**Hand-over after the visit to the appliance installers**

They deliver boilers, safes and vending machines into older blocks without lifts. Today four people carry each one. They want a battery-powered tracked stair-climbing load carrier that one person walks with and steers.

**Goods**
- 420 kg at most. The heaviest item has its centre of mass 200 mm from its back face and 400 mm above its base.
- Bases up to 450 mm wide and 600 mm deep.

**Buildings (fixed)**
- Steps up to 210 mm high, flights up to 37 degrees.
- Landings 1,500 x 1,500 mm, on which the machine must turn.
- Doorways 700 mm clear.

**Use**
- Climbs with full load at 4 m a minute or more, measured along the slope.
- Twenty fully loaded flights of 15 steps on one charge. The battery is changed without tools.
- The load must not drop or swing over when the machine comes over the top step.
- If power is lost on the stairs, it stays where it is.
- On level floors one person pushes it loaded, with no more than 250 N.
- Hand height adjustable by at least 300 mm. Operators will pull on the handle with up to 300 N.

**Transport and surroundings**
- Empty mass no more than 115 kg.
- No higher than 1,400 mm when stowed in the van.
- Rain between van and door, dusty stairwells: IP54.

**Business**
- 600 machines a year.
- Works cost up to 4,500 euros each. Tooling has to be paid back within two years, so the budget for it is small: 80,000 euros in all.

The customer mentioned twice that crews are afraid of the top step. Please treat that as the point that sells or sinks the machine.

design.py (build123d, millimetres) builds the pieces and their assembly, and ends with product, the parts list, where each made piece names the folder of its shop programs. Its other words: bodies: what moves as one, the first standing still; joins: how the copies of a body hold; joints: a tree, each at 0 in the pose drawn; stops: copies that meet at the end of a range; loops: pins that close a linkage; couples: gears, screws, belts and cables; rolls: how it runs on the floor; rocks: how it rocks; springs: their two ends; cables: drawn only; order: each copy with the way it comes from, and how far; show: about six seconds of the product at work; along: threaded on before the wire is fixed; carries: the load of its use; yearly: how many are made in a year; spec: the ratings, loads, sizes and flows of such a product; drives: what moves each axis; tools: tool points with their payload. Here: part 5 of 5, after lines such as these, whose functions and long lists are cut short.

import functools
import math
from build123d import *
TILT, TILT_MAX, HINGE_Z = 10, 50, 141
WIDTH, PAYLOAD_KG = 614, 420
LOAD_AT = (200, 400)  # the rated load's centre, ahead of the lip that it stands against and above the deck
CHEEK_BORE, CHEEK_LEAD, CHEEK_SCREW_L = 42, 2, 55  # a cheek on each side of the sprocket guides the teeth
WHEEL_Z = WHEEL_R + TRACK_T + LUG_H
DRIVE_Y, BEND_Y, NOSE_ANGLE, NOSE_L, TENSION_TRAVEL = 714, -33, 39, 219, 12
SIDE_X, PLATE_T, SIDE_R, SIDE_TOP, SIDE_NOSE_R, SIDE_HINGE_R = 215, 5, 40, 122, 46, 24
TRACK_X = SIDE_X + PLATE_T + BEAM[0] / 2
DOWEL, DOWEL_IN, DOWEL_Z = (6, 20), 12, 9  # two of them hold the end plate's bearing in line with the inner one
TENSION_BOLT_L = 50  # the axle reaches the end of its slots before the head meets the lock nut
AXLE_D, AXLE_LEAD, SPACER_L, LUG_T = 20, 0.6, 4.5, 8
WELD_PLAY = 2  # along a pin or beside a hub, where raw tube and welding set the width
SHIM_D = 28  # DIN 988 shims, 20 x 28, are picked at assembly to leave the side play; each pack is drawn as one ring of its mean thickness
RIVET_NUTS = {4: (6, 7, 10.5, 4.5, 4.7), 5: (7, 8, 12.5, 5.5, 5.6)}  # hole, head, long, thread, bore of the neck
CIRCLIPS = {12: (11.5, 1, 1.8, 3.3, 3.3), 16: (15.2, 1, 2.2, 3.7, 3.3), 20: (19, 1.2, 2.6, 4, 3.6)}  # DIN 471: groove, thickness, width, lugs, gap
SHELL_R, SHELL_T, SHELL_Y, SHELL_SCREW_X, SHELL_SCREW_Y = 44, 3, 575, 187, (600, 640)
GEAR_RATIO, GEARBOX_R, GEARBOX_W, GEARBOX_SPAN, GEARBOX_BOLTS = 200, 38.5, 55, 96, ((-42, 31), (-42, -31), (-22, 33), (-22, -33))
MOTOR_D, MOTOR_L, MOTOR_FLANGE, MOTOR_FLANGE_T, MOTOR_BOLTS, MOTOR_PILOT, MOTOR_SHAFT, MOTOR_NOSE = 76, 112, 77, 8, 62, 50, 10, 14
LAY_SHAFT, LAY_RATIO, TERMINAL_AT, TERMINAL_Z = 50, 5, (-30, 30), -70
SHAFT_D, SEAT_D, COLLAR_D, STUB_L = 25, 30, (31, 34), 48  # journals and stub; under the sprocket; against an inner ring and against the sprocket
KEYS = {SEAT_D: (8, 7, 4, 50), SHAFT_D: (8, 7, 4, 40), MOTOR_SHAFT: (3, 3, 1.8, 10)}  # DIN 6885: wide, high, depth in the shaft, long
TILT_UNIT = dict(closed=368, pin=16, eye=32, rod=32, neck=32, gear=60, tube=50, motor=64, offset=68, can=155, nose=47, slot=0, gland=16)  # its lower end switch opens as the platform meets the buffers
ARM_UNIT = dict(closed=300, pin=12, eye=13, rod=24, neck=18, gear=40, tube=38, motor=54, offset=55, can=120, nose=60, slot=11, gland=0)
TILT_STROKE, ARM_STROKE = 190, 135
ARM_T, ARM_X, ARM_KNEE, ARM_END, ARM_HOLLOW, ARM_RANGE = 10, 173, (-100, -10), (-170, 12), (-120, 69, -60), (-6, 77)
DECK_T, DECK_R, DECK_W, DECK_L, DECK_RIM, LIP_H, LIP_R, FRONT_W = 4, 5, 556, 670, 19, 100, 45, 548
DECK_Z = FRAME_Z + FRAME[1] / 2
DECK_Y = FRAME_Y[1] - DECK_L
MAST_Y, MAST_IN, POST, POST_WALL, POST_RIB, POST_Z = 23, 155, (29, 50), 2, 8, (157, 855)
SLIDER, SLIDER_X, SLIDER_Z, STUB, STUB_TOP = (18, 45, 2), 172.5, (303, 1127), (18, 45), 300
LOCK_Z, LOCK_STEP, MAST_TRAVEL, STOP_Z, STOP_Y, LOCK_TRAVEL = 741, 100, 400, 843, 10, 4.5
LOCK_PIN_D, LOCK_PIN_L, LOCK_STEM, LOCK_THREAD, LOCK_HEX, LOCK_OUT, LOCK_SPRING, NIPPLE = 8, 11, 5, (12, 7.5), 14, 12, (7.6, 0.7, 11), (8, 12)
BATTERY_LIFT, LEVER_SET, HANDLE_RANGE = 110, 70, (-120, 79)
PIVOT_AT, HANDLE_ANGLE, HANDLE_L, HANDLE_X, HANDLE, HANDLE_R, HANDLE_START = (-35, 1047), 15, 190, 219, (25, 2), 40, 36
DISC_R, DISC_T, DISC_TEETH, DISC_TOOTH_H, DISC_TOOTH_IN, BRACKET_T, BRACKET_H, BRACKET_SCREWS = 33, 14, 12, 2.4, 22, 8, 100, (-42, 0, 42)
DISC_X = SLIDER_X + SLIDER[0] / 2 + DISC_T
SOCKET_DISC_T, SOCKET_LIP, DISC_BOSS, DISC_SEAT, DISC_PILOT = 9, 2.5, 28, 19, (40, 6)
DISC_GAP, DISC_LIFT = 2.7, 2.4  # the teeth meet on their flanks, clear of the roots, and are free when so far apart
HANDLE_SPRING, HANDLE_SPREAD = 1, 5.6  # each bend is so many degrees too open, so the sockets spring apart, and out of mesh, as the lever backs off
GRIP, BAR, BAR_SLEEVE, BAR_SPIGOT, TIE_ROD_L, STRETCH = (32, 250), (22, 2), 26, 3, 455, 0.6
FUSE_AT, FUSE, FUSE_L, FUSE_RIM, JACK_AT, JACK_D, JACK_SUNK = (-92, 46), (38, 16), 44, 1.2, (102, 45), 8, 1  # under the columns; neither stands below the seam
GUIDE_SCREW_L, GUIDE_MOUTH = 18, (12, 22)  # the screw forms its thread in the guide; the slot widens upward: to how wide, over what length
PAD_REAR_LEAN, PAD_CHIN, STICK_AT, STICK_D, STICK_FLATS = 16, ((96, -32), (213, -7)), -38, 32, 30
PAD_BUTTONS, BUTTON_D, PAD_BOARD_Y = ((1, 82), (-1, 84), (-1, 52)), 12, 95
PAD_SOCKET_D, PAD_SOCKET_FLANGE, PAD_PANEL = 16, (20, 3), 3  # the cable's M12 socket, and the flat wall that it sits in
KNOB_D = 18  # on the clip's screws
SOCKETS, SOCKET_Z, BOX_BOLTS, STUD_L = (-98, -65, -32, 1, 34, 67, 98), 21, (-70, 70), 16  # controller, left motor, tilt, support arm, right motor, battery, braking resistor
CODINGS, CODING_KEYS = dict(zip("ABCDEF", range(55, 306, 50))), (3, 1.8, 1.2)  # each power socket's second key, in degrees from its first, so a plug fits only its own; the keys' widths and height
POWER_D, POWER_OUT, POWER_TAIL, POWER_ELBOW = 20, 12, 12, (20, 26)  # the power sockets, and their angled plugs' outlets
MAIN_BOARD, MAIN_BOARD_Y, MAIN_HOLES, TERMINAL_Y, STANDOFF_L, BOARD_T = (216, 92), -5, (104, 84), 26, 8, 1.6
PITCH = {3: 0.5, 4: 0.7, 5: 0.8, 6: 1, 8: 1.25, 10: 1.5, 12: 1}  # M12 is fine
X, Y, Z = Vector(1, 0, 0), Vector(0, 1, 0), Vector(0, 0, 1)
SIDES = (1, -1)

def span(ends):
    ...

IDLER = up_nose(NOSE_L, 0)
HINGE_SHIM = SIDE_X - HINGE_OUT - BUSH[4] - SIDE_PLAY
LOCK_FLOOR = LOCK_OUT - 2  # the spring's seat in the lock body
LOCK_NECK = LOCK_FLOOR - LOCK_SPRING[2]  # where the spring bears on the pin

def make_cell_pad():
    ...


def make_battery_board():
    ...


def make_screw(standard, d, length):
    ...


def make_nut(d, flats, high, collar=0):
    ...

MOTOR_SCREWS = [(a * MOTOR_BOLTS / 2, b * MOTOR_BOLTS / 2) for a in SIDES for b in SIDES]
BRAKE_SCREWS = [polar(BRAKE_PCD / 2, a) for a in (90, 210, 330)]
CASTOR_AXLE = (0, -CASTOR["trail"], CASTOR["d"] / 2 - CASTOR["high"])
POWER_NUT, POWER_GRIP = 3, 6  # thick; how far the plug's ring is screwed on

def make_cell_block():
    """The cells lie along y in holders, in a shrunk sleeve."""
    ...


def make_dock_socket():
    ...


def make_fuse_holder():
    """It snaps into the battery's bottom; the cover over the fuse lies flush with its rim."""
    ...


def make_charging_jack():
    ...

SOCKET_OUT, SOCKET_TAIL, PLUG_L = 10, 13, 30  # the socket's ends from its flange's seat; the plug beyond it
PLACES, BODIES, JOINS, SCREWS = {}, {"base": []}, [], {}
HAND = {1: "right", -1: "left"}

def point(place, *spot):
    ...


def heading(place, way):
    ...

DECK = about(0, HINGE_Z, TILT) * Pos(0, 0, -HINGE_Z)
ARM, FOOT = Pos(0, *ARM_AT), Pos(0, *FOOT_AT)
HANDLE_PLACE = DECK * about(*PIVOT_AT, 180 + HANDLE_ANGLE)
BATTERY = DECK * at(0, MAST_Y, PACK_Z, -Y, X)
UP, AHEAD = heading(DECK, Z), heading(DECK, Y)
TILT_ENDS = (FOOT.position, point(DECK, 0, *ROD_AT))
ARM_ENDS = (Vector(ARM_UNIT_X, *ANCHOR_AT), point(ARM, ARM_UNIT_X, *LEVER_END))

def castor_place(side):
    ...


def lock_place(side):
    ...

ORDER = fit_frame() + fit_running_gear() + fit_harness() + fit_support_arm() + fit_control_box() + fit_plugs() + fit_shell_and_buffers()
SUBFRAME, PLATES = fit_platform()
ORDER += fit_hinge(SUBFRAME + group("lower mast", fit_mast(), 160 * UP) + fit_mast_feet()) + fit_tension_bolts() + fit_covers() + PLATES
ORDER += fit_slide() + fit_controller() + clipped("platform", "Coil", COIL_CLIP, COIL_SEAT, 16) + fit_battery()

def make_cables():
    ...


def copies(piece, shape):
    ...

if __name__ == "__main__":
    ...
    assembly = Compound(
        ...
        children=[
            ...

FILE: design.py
            *copies("Fuse holder", make_fuse_holder()),  # Fuse holder
            *copies("Charging jack", make_charging_jack()),  # Charging jack
            *copies("Charging jack nut", make_nut(JACK_D, 13, 4)),  # Charging jack nut
            *copies("Battery board", make_battery_board()),  # Battery board
            *copies("Dock socket", make_dock_socket()),  # Dock socket
            *copies("Cell pad", make_cell_pad()),  # Cell pad
            *copies("Cell block", make_cell_block()),  # Cell block
            *copies("Button screw M4x10", make_screw("ISO7380", 4, 10)),  # Button screw M4x10
            *copies("Button screw M4x12", make_screw("ISO7380", 4, 12)),  # Button screw M4x12
            *copies("Button screw M4x6", make_screw("ISO7380", 4, 6)),  # Button screw M4x6
            *copies("Button screw M4x8", make_screw("ISO7380", 4, 8)),  # Button screw M4x8
            *copies("Button screw M5x10", make_screw("ISO7380", 5, 10)),  # Button screw M5x10
            *copies("Button screw M5x16", make_screw("ISO7380", 5, 16)),  # Button screw M5x16
            *copies("Button screw M5x40", make_screw("ISO7380", 5, 40)),  # Button screw M5x40
            *copies("Button screw M5x6", make_screw("ISO7380", 5, 6)),  # Button screw M5x6
            *copies("Button screw M6x14", make_screw("ISO7380", 6, 14)),  # Button screw M6x14
            *copies("Button screw M6x20", make_screw("ISO7380", 6, 20)),  # Button screw M6x20
            *copies("Button screw M6x25", make_screw("ISO7380", 6, 25)),  # Button screw M6x25
            *copies("Button screw M6x35", make_screw("ISO7380", 6, 35)),  # Button screw M6x35
            *copies("Button screw M6x8", make_screw("ISO7380", 6, 8)),  # Button screw M6x8
            *copies("Button screw M8x40", make_screw("ISO7380", 8, 40)),  # Button screw M8x40
            *copies("Cap screw M4x40", make_screw("ISO4762", 4, 40)),  # Cap screw M4x40
            *copies("Cap screw M5x16", make_screw("ISO4762", 5, 16)),  # Cap screw M5x16
            *copies("Cap screw M5x30", make_screw("ISO4762", 5, 30)),  # Cap screw M5x30
            *copies("Cap screw M5x60", make_screw("ISO4762", 5, 60)),  # Cap screw M5x60
            *copies("Cap screw M8x20", make_screw("ISO4762", 8, 20)),  # Cap screw M8x20
            *copies("Countersunk screw M3x8", make_screw("ISO10642", 3, 8)),  # Countersunk screw M3x8
            *copies("Countersunk screw M4x10", make_screw("ISO10642", 4, 10)),  # Countersunk screw M4x10
            *copies("Countersunk screw M4x16", make_screw("ISO10642", 4, 16)),  # Countersunk screw M4x16
            *copies("Countersunk screw M5x25", make_screw("ISO10642", 5, 25)),  # Countersunk screw M5x25
            *copies("Countersunk screw M6x55", make_screw("ISO10642", 6, CHEEK_SCREW_L)),  # Countersunk screw M6x55
            *copies("Countersunk screw M8x20", make_screw("ISO10642", 8, 20)),  # Countersunk screw M8x20
            *copies("Hexagon bolt M10x16", make_screw("ISO4017", 10, 16)),  # Hexagon bolt M10x16
            *copies("Hexagon bolt M6x50", make_screw("ISO4017", 6, TENSION_BOLT_L)),  # Hexagon bolt M6x50
            *copies("Hexagon bolt M6x70", make_screw("ISO4017", 6, 70)),  # Hexagon bolt M6x70
            *copies("Hexagon bolt M8x12", make_screw("ISO4017", 8, 12)),  # Hexagon bolt M8x12
            *copies("Pan screw M3x5", make_screw("ISO7045", 3, 5)),  # Pan screw M3x5
            *copies("Pan screw M4x10", make_screw("ISO7045", 4, 10)),  # Pan screw M4x10
            *copies("Pan screw M4x8", make_screw("ISO7045", 4, 8)),  # Pan screw M4x8
            *copies("Set screw M5x12", make_screw("ISO4026", 5, 12)),  # Set screw M5x12
            *copies("Set screw M5x6", make_screw("ISO4026", 5, 6)),  # Set screw M5x6
            *copies("Tapping screw 2.9x13", make_screw("TAPPING", 2.9, 13)),  # Tapping screw 2.9x13
            *copies("Tapping screw 2.9x9.5", make_screw("TAPPING", 2.9, 9.5)),  # Tapping screw 2.9x9.5
            *copies("Tapping screw 3.5x16", make_screw("TAPPING", 3.5, 16)),  # Tapping screw 3.5x16
        ]
    )

ZINC, ALU, BLUE, STEEL = "zinc steel", "aluminium", "#1532b4 paint", "mild steel S235"
MADE = {  # material and finish: pieces
    ("structural steel S355", ZINC): "Side plate, Cross beam, Front beam, Box strap, Track beam, Nose beam, End block, Bend plate, Nose plate, Tension lug, Rest, Foot lug, Arm lug, Anchor lug, Arm tube, Arm bar, Arm hub, Arm lever, "
    "Rear tube, Frame rail, Push beam, Cross member, Hinge lug, Mast stub, Rod lug, Front tube, Front rail, Castor pad",
    (STEEL, ZINC): "Tension block, Sprocket spacer, Wheel sleeve, Bearing housing, Lock body",
    ("steel C45", ZINC): "Drive shaft, Roller pin, Hinge pin, Tilt pin, Support pin, Arm pin, Idler axle, Wheel axle",
    ("steel DC01", BLUE): "Right track cover, Left track cover, Right nose cover, Left nose cover, Control lid",
    ("aluminium 5052-H32", BLUE): "Drive shell",
    (STEEL, BLUE): "Cross tube, Tube disc",
    ("stainless steel 304", "chrome"): "Handle, Pivot bar, Lock pin, Crush sleeve",
    ("spring steel", "steel"): "Lock spring",
    ("brass C260", "nickel"): "Cord nipple",
    ("aluminium 6061-T6", ALU): "Sprocket, Sprocket cheek, Track wheel, Top roller, End plate",
    ("aluminium 6063-T6", ALU): "Right upright, Left upright, Upper upright, Lower rung, Rung, Top rung, Corner bracket, Splice",
    ("aluminium 6063-T6", BLUE): "Battery shelf",
    ("aluminium 6063-T6", "black paint"): "Clip saddle, Clip jaw",
    ("aluminium 5052-H32", ALU): "Load plate, Front plate, Corner cheek, Back bar, Control box, Box end",
    ("aluminium A356", ALU): "Handle bracket, Handle socket",
    ("PA6", "white plastic"): "Slide rail, Nose rail, Mast glide",
    ("PET", "#d8281e plastic"): "Balance strip",
    ("rubber", "#c9c7bd rubber"): "Track",
    ("foam", "black rubber"): "Lid gasket, Cell pad",
    ("silicone", "#1440d8 rubber"): "Grip, Bar sleeve",
    ("silicone", "#6a6d72 rubber"): "Keypad",
    ("PA6", "#4aa8e0 plastic"): "Mast collar",
    ("TPE", "#101c70 plastic"): "Mast cap",
    ("ABS", "#1220a0 plastic"): "Battery rear shell, Battery front shell, Battery guide",
    ("ABS", "black plastic"): "Controller upper shell, Controller lower shell",
    ("FR4", "green plastic"): "Main board, Controller board, Battery board",
}
PLANNED_THREADS = {"Lock body": [(True, LOCK_THREAD[0], (0, 0, -2.5), (0, 0, -LOCK_THREAD[1]))], **{f"{hand} upright": [(False, LOCK_THREAD[0], (0, 0, LOCK_Z), (POST_RIB, 0, LOCK_Z))] for hand in ("Right", "Left")}}


def thread(male, d, start, end, pitch=None):
    return {"male": male, "d": d, "pitch": pitch or PITCH[d], "from": start, "to": end}


def unit(name, parts):
    """The pieces of a bought unit: each with its material, finish, grams and threads."""
    return {piece: {"bought": name, "material": material, "finish": finish, "grams": grams, **({"threads": threads} if threads else {})} for piece, (material, finish, grams, *threads) in parts.items()}


def fine(name, piece, d, pitch, long, nut, material, finish, grams, **more):
    """A part with a threaded barrel, and its nut."""
    return unit(name, {piece: (material, finish, grams, thread(True, d, (0, 0, 0), (0, 0, -long), pitch)), nut[0]: (material, finish, round(d**2 / 200, 1), thread(False, d, (0, 0, 0), (0, 0, nut[1]), pitch)), **more})


def actuator(name, rating, grams):
    return unit(f"electric linear actuator 24 V, {rating}, self-locking, with end switches and position sensor, IP54", {f"{name} head": ("steel", "black paint", grams[0]), f"{name} tube": ("aluminium", "#2c2e32 paint", grams[1]), f"{name} rod": ("stainless steel 304", "chrome", grams[2])})


PIECES = {piece: {"folder": piece.lower().replace(" ", "_"), "material": material, "finish": finish} for (material, finish), pieces in MADE.items() for piece in pieces.split(", ")}
for piece, threads in PLANNED_THREADS.items():
    PIECES[piece]["threads"] = [thread(*t) for t in threads]
STANDARD = {
    **SCREWS, "Nut M6": "ISO4032 M6", "Nut M8": "ISO4032 M8", "Lock nut M8": "ISO7040 M8", "Lock nut M6": "ISO7040 M6", "Lock nut M5": "ISO7040 M5", "Washer M8": "ISO7089 M8", "Washer M10": "ISO7089 M10", "Clinch stud M5": f"STUD M5x{STUD_L}",
    "Tie rod": f"ROD M8x{TIE_ROD_L}", "Charging jack": "JACK 5.5x2.1", "Charging jack nut": "ISO4035 M8x1",
    "Bearing 6005 inner ring": "BEARING 6005", "Bearing 6005 outer ring": "BEARING 6005",
}
PIECES |= {piece: {"bought": name, **({"finish": ZINC} if piece in SCREWS else {})} for piece, name in STANDARD.items()}

for more in (
    *[unit(f"shaft circlip DIN 471 {d} x {t}, groove {groove} x {t + 0.1:g}", {f"Circlip {d}": ("spring steel", "blackened steel", round(d**2 / 310, 1))}) for d, (groove, t, *_) in CIRCLIPS.items()],
    *[unit(f"parallel key DIN6885 A {w} x {h} x {length}, steel C45", {f"Key {w}x{h}x{length}": ("steel C45", "steel", round(w * h * length * 0.0075))}) for w, h, _, length in (KEYS[SEAT_D], KEYS[SHAFT_D])],
    unit("hardened dowel pin {} m6 x {}, steel, ISO 8734".format(*DOWEL), {"Dowel pin": ("hardened steel, 60 HRC", "ground steel", 4.4)}),
    unit("large or penny washer ISO7093 M6, 18 x 1.6, zinc steel", {"Large washer M6": (STEEL, ZINC, 2.8)}),
    unit("large or penny washer ISO7093 M8, 24 x 2, zinc steel", {"Large washer M8": (STEEL, ZINC, 6.2)}),
    *[unit(f"pack of shim rings DIN 988 {AXLE_D} x {SHIM_D}, steel, {t:g} thick", {piece: ("spring steel", "steel", round(2.35 * t, 1))}) for piece, t in (("Shim pack", WELD_PLAY), ("Hinge shim pack", HINGE_SHIM))],
    unit("aluminium-housed wirewound braking resistor 4.7 ohm, 200 W, 165 x 60 x 30, with heat-resistant cable, IP65", {"Braking resistor": ("aluminium", ALU, 460)}),
    unit("flanged sintered bush 20 x 26 x 20, flange 32 x 3", {"Bush": ("sintered bronze", "bronze", 34)}),
    unit(f"parallel-shaft gearbox {GEAR_RATIO}:1, hollow output {SHAFT_D}, 160 N m, sealed", {
        "Gearbox case": ("aluminium", "black paint", 1350, *[thread(False, 5, (x - GEARBOX_SPAN, y, -GEARBOX_W), (x - GEARBOX_SPAN, y, 10 - GEARBOX_W)) for x, y in MOTOR_SCREWS],
                         *[thread(False, 4, *[(y - DRIVE_Y, s * r, SHELL_SCREW_X - SIDE_X) for r in (GEARBOX_R, GEARBOX_R - 9)]) for s in SIDES for y in SHELL_SCREW_Y]),
        "Gearbox output": ("steel", "steel", 480), "Gearbox lay shaft": ("steel", "steel", 320), "Gearbox input": ("steel", "steel", 250)}),
    unit("DC motor 24 V, 300 W, 3600 rpm, 0.8 N m, 16 A, with two-channel Hall sensor and rear shaft", {
        "Motor stator": ("steel", "black paint", 2100, *[thread(False, 4, (-x, y, -MOTOR_L), (-x, y, 10 - MOTOR_L)) for x, y in BRAKE_SCREWS]), "Motor rotor": ("steel", "copper", 850)}),
    unit("spring-applied holding brake with lead box, 24 V, 15 W, 2 N m, bore 10", {"Brake body": (STEEL, ZINC, 471), "Brake plate": (STEEL, "steel", 126), "Brake disc": ("steel", "black paint", 53)}),
    actuator("Tilt actuator", f"300 W, 12000 N, 12 mm/s, stroke {TILT_STROKE}", (2900, 900, 1300)),
    actuator("Support actuator", f"200 W, 8000 N, 12 mm/s, stroke {ARM_STROKE}", (1800, 440, 720)),
    unit("polyurethane wheel 100 x 40, bore 15, ball-bearing, cast iron, 300 kg", {"Support wheel centre": ("cast iron", "grey paint", 745), "Support wheel tread": ("polyurethane", "#b9b7ad plastic", 124), "Support wheel bearings": ("bearing steel", "steel", 112)}),
    unit("swivel castor, top plate 100 x 85, 100 x 46 elastic rubber, 200 kg", {"Castor plate": ("steel", ZINC, 300), "Castor fork": ("steel", ZINC, 380), "Castor wheel": ("rubber", "#3a68b8 rubber", 320)}),
    unit("polyurethane stop buffer 25 x 20, 90 Shore A, M6 stud 18 mm", {"Buffer stud": ("steel", ZINC, 11, thread(True, 6, (0, 0, 0), (0, 0, -18))), "Buffer": ("polyurethane", "black rubber", 10)}),
    unit("tapped clamping lever M8, lever 78 mm, zinc", {"Clamp lever": ("zinc", "black paint", 100, thread(False, 8, (0, 0, 0), (0, 0, 15)))}),
    *[unit(f"blind rivet nut M{d}, small countersunk head, sheet 0.5-3, steel", {f"Rivet nut M{d}": ("steel", ZINC, round(d**2 / 15, 1), thread(False, d, (0, 0, cut - long), (0, 0, -long)))}) for d, (_, _, long, cut, _) in RIVET_NUTS.items()],
    unit(f"countersunk thread-forming screw for plastics 4 x {GUIDE_SCREW_L}", {"Guide screw": ("steel", ZINC, 1.7, thread(True, 4, (0, 0, -2.5), (0, 0, -GUIDE_SCREW_L), -1.8))}),
    unit(f"self-clinching blind standoff for M3, {STANDOFF_L} long, steel", {"Standoff": ("steel", ZINC, 0.7, thread(False, 3, (0, 0, STANDOFF_L), (0, 0, STANDOFF_L - 4)))}),
    unit("rubber-lined steel P-clip for an 8 mm cable, band 12, hole for M5", {"Cable clip band": ("steel", ZINC, 4.9), "Cable clip liner": ("rubber", "black rubber", 0.9)}),
    unit("rubber-lined steel P-clip for a 30 mm coiled cable, band 12, hole for M5", {"Coil clip band": ("steel", "black paint", 10.5), "Coil clip liner": ("rubber", "black rubber", 2.6)}),
    unit("endless open-weave steel cord band 25 x 1.5, 10 kN", {"Track cord": ("steel", "steel", 170)}),
    unit("endless belt facing fabric 58 x 1, aramid and PTFE, friction under 0.2", {"Track facing": ("fabric", "#b4b2a8 rubber", 190)}),
    unit("nylon snap bushing for a 14 mm hole, 18 mm long", {"Grommet": ("PA6", "black plastic", 1.5)}),
    unit("black nylon cable tie, 3.6 wide, drawn tight and cut off", {"Cable tie": ("PA6", "black plastic", 1)}),
    unit("endless polyester lashing strap 35 mm x 3 m with cam buckle, 2.5 kN", {"Load strap": ("PET", "black plastic", 300)}),
    unit(f"press-on knurled nylon knob {KNOB_D} mm for an M5 cap screw", {"Screw knob": ("PA6", "black plastic", 1.1)}),
    unit("EPDM panel gasket for cut-out 19 x 22, 1 mm", {"Window gasket": ("rubber EPDM", "black rubber", 0.2)}),
    unit("snap-in panel holder for MAXI blade fuses, 60 A, with sealed cover and fuse 50 A, IP65", {"Fuse holder": ("PA6", "black plastic", 32)}),
    unit("self-adhesive polyester acoustic vent 16 mm, IP67", {"Vent membrane": ("PET", "white plastic", 0.1)}),
    unit("angled circular power connector pair, 2 x 50 A, IP65", {"Coupling": ("zinc", "nickel", 70)}),
    unit("battery docking connector pair, 2 x 50 A", {"Dock plug": ("zinc", "nickel", 22), "Dock socket": ("PA6", "black plastic", 9)}),
    unit("lithium-ion cell block 7S5P 18650, 25.9 V, 17.5 Ah, 50 A, in holders, with balance lead and thermistor", {"Cell block": ("steel", "#3c9ad0 plastic", 2200)}),
    unit("sealed rectangular rocker switch 23 x 26, cut-out 19 x 22, 2-pole, 6 A, IP65", {"Battery switch": ("PA6", "black plastic", 6.5)}),
    unit("sealed panel voltmeter and charge display 23 x 26, 8 to 60 V, IP65", {"Battery meter": ("ABS", "black plastic", 6)}),
    unit("LCD module 56 x 20, I2C, 5 V, with backlight", {"Display": ("glass", "#3f6a44 plastic", 14)}),
    unit("M12 A panel socket with M16 nut, 8 pins, 30 V, 2 A, IP67", {
        "Controller socket": ("brass C360", "nickel", 20, thread(True, PAD_SOCKET_D, (0, 0, 0), (0, 0, SOCKET_OUT), 1.5), thread(False, 12, (0, 0, 1), (0, 0, SOCKET_OUT))),
        "Controller socket nut": ("brass C360", "nickel", 2.8, thread(False, PAD_SOCKET_D, (0, 0, 0), (0, 0, 3), 1.5))}),
    unit("moulded M12 A plug, 8 pins, on the coiled cord, IP67", {"Controller plug": ("PA6", "black plastic", 9, thread(True, 12, (0, 0, 0), (0, 0, -8)))}),
    *[unit(f"keyed circular panel socket M20 with seal, coding {c}, 2 x 50 A and 6 x 2 A, IP67", {f"Power socket {c}": ("PA6", "black plastic", 14, thread(True, POWER_D, (0, 0, 0), (0, 0, POWER_OUT), 1))}) for c in CODINGS],
    *[unit(f"keyed angled cable plug with M20 ring, coding {c}, 2 x 50 A and 6 x 2 A, IP67", {f"Power plug {c}": ("PA6", "black plastic", 22, thread(False, POWER_D, (0, 0, 0), (0, 0, POWER_GRIP + 0.5), 1))}) for c in CODINGS],
    unit("nylon lock nut M20 x 1 for a panel socket", {"Power socket nut": ("PA6", "black plastic", 0.7, thread(False, POWER_D, (0, 0, 0), (0, 0, POWER_NUT), 1))}),
    fine("Hall-effect joystick, two axes, 5 V, self-centring, with gaiter and panel seal, IP65", "Joystick base", STICK_D, 1.5, 12, ("Joystick nut", 4), "PA6", "black plastic", 45, **{"Joystick lever": ("rubber", "black rubber", 20)}),
    *[fine(f"panel push button 12 mm, {action}, domed, 2 A, IP67", f"{kind} body", BUTTON_D, 0.75, 12, (f"{kind} nut", 2.5), "PA6", "black plastic", 4, **{f"{kind} cap": ("PA6", finish, 0.6)})
      for kind, action, finish in (("Button", "momentary", "black plastic"), ("Stop button", "latching, normally closed", "#e0402e plastic"))],
):
    PIECES |= more
for d in CIRCLIPS:
    PIECES[f"Circlip {d}"]["flexible"] = True


def hinge(name, on, moves, spot, axis=X, **more):
    return {"name": name, "type": "hinge", "on": on, "moves": moves, "at": spot, "axis": axis, **more}


def slide(name, on, moves, spot, axis, ends, **more):
    return {**hinge(name, on, moves, spot, axis, range=ends, **more), "type": "slide"}


def stroke(sizes, ends, travel):
    """An actuator's travel between its end switches, from where it stands."""
    out = round((ends[1] - ends[0]).length - sizes["closed"], 1)
    return -out, travel - out


JOINTS, COUPLES, DRIVES = [], [], []
for k, s in enumerate(SIDES, 1):
    hand, track = HAND[s], f"{HAND[s]} track"
    JOINTS.append(hinge(track, "base", f"{hand} sprocket", (s * TRACK_X, DRIVE_Y, WHEEL_Z)))
    JOINTS += [hinge(f"{hand} {part}", "base", f"{hand} {part}", (s * TRACK_X, *spot)) for part, spot in (
        ("lay shaft", (DRIVE_Y - LAY_SHAFT, WHEEL_Z)), ("rotor", (DRIVE_Y - GEARBOX_SPAN, WHEEL_Z)), ("bend wheel", (BEND_Y, WHEEL_Z)), ("idler", IDLER), ("top roller", (0, HINGE_Z)))]
    JOINTS += [
        hinge(f"{hand} support wheel", "support arm", f"{hand} support wheel", point(ARM, s * ARM_X, *ARM_END)),
        hinge(f"{hand} castor", "platform", f"{hand} castor", castor_place(s).position, UP, holds_by="hand"),
        hinge(f"{hand} castor wheel", f"{hand} castor", f"{hand} castor wheel", point(castor_place(s), *CASTOR_AXLE)),
        slide(f"{hand} lock", "platform", f"{hand} lock pin", lock_place(s).position, -s * X, (0, LOCK_TRAVEL)),
    ]
    COUPLES += [
        {"follows": f"{hand} lay shaft", "drive": track, "ratio": -LAY_RATIO, "between": [f"Gearbox lay shaft-{k}", f"Gearbox output-{k}"], "unit": True},
        {"follows": f"{hand} rotor", "drive": f"{hand} lay shaft", "ratio": -GEAR_RATIO / LAY_RATIO, "between": [f"Gearbox input-{k}", f"Gearbox lay shaft-{k}"], "unit": True},
        *[{"follows": f"{hand} {part}", "drive": track, "between": [BODIES[f"{hand} {part}"][0], f"Sprocket-{k}"], "belt": f"Track facing-{k}"} for part in ("bend wheel", "idler")],
        {"follows": f"{hand} top roller", "drive": track, "between": [f"Top roller-{k}", f"Sprocket-{k}"], "belt": f"Track-{k}", "crossed": True},
    ]
    DRIVES.append({"joint": track, "by": [f"Motor stator-{k}", f"Motor rotor-{k}"], "rated": 110, "peak": 160, "speed": 108, "brake": True})

PIVOT = point(DECK, 0, *PIVOT_AT)
LOOSE, SPREAD = {"lever": 360 * (HANDLE_SPREAD + 0.4) / PITCH[8]}, math.degrees(HANDLE_SPREAD / HANDLE_L)
JOINTS += [
    hinge("tilt", "base", "platform", (0, 0, HINGE_Z), range=(-TILT, TILT_MAX - TILT)),
    hinge("tilt actuator swing", "base", "tilt actuator", TILT_ENDS[0], range=(-15, 46)),
    slide("tilt actuator stroke", "tilt actuator", "tilt actuator rod", TILT_ENDS[0], (TILT_ENDS[1] - TILT_ENDS[0]).normalized(), stroke(TILT_UNIT, TILT_ENDS, TILT_STROKE)),
    hinge("support arm", "base", "support arm", ARM.position, range=ARM_RANGE),
    hinge("support actuator swing", "base", "support actuator", ARM_ENDS[0], range=(-2, 7)),
    slide("support actuator stroke", "support actuator", "support actuator rod", ARM_ENDS[0], (ARM_ENDS[1] - ARM_ENDS[0]).normalized(), stroke(ARM_UNIT, ARM_ENDS, ARM_STROKE)),
    slide("mast", "platform", "mast", point(DECK, SLIDER_X, MAST_Y, POST_Z[1]), UP, (0, MAST_TRAVEL), after={"right lock": LOCK_TRAVEL, "left lock": LOCK_TRAVEL}, holds_by=["Lock pin-1", "Upper upright-1"]),
    hinge("spread", "handle", "right socket", point(HANDLE_PLACE, DISC_X + SOCKET_DISC_T, HANDLE_L, 0), heading(HANDLE_PLACE, Z), range=(0, SPREAD), after=LOOSE, flexes="Handle-1"),
    {**hinge("lever", "handle", "lever", PIVOT, range=(0, LOOSE["lever"]), pitch=PITCH[8]), "type": "screw"},  # the range ends where both discs are free; turned further, it comes off
    {**hinge("handle", "mast", "handle", PIVOT, range={"slide": (DISC_R * math.radians(SPREAD) - HANDLE_SPREAD, 0), "turn": HANDLE_RANGE}, after={**LOOSE, "spread": SPREAD, "handle.slide": -DISC_LIFT}, holds_by=["Handle socket-1", "Handle bracket-1"]), "type": "turn-slide"},
    slide("battery", "platform", "battery", BATTERY.position, UP, (0, BATTERY_LIFT), lifts_off=True, comes_out=True, holds_by="hand"),  # its weight keeps it down in the guides
]
# Tilt: 12000 N on 152 mm, its shortest lever arm. Support arm: 8000 N on 98 mm where the wheels meet the floor, and the rated load, leaning 10 degrees, asks the most: 655 N m with friction.
# Further on the lever arm shortens as the load's does: at the end of the swing the actuator gives 510 N m, and 385 are asked. The board limits the currents to these forces.
DRIVES += [
    {"joint": "tilt", "by": ["Tilt actuator head-1", "Tilt actuator rod-1"], "rated": 1820, "peak": 1820, "speed": 3, "brake": True},
    {"joint": "support arm", "by": ["Support actuator head-1", "Support actuator rod-1"], "rated": 780, "peak": 780, "speed": 7, "brake": True},
]
LIFTED = ((0, 0), (20, -4.7), (40, -9.3), (60, -13.5))  # the support arm's angle, and the pitch that it gives the base on a level floor

product = {
    "name": "Tracked stair-climbing load carrier, 420 kg",
    "yearly": 600,
    "pieces": PIECES,
    "bodies": BODIES,
    "joins": JOINS,
    "joints": JOINTS,
    "stops": [{"joint": "mast", "at": 0, "between": ["Mast glide-1", "Mast stub-1"]}, {"joint": "mast", "at": MAST_TRAVEL, "between": ["Upper upright-1", "Set screw M5x12-1"]}],
    "loops": [{"between": ["tilt actuator rod", "platform"], "at": TILT_ENDS[1], "axis": X}, {"between": ["support actuator rod", "support arm"], "at": ARM_ENDS[1], "axis": X}],
    "couples": COUPLES,
    "drives": DRIVES,
    "rolls": {"along": Y, "wheels": [[f"{HAND[s]} track", f"Sprocket-{k}"] for k, s in enumerate(SIDES, 1)], "driven_by": "right track"},
    "rocks": {"axis": X, "centre": (0, DRIVE_Y, WHEEL_Z), "range": (-16.4, 0)},
    "springs": [{"copy": f"Lock spring-{k}", "from": ["platform", point(lock_place(s), 0, 0, LOCK_FLOOR)], "to": [f"{HAND[s]} lock pin", point(lock_place(s), 0, 0, LOCK_NECK)]} for k, s in enumerate(SIDES, 1)],
    # Rail 25.9 V, 50 A, in 6 mm2: cell block > battery board (protection, switch, meter, charging jack) > fuse 50 A > dock > coupling > power plug > main board.
    # From the main board, each by a plug with a coding of its own: a bridge and a brake output for each track motor (16 A, peak 23 A; brake 0.6 A; two Hall signals), in its 8 mm cable, the brake by a short lead
    # from the motor's terminal box; a bridge for the tilt actuator (13 A) and one for the support actuator (9 A), each by its 7 mm cable. Travel slows while an actuator runs, which keeps the sum under 50 A.
    # The bridges' rail is fed through an ideal diode, so no current runs back to the battery. A chopper that lives on that rail switches the braking resistor (4.7 ohm, 7 A, by its 8 mm cable) on at 32 V:
    # it takes 220 W, and a descent with the rated load gives about 100 W.
    # The board's inertial sensor gives the base's pitch; both actuators' position sensors, on the bus in their cables, give the angles of platform and support arm.
    # By these it holds the platform's lean on the stairs, and stops the tracks while the lean is more than 1 degree off.
    # Rail 5 V, 0.5 A: the main board's converter > M12 plug > coiled cable > M12 plug > controller board > joystick, display, keys, horn and side buttons.
    # The red button, through the coiled cable, opens the coils of two relays: the main relay cuts the bridges, the second cuts both brakes. Coils and brakes are fed ahead of the diode, and drop if the battery is lost. The processor reads that loop,
    # and closes the main relay only after the second has charged the bridges' capacitors through a resistor. Two suppressor diodes clamp the spikes of a sudden stop.
    "cables": make_cables(),
    # The load stands against the lip and leans 10 degrees to the mast: on 37 degree stairs its plumb line then meets the track at y = 328, and on the level floor it falls at 177, within the balance strip.
    "tools": [{"on": "Load plate-1", "at": point(DECK, 0, DECK_Y + DECK_T + LOAD_AT[0], DECK_Z + DECK_T + LOAD_AT[1]), "payload_kg": PAYLOAD_KG}],
    "carries": [{"on": ["Load plate-1"], "newtons": round(9.81 * PAYLOAD_KG)}],
    "order": ORDER,
    "show": [
        {"move": {"right lock": LOCK_TRAVEL, "left lock": LOCK_TRAVEL}, "seconds": 0.2},
        {"move": {"mast": LOCK_STEP}, "seconds": 0.5},
        {"move": {"right lock": 0, "left lock": 0}, "seconds": 0.2},
        {"move": {"right track": 540, "left track": 540}, "seconds": 1.1, "steady": True},
        {"move": {"tilt": 30}, "seconds": 0.9},
        {"move": {"tilt": 0}, "seconds": 0.8},
        *[{"move": {"support arm": arm, "rock": rock, "tilt": -rock}, "seconds": 0.3, "steady": True} for arm, rock in (*LIFTED[1:], *LIFTED[-2::-1])],
        {"move": {"right track": 0, "left track": 0}, "seconds": 1.1, "steady": True},
    ],
    "spec": {
        "grams": 102000, "size": [WIDTH, None, None], "volts": 25.9, "watts": 1100, "ip": 54,
        "work": [  # the full load on the level platform; the loaded machine on its support wheels, as these meet the floor and at the end of their swing
            {"drive": "tilt actuator stroke", "by": "motor", "out": "tilt", "travel": TILT_MAX, "newtons": 1700e3, "rated": 12000},
            {"drive": "support actuator stroke", "by": "motor", "out": "support arm", "travel": -ARM_RANGE[0], "newtons": 655e3, "rated": 8000},
            {"drive": "support actuator stroke", "by": "motor", "out": "support arm", "travel": span(ARM_RANGE), "newtons": 385e3, "rated": 8000},
        ],
    },
}
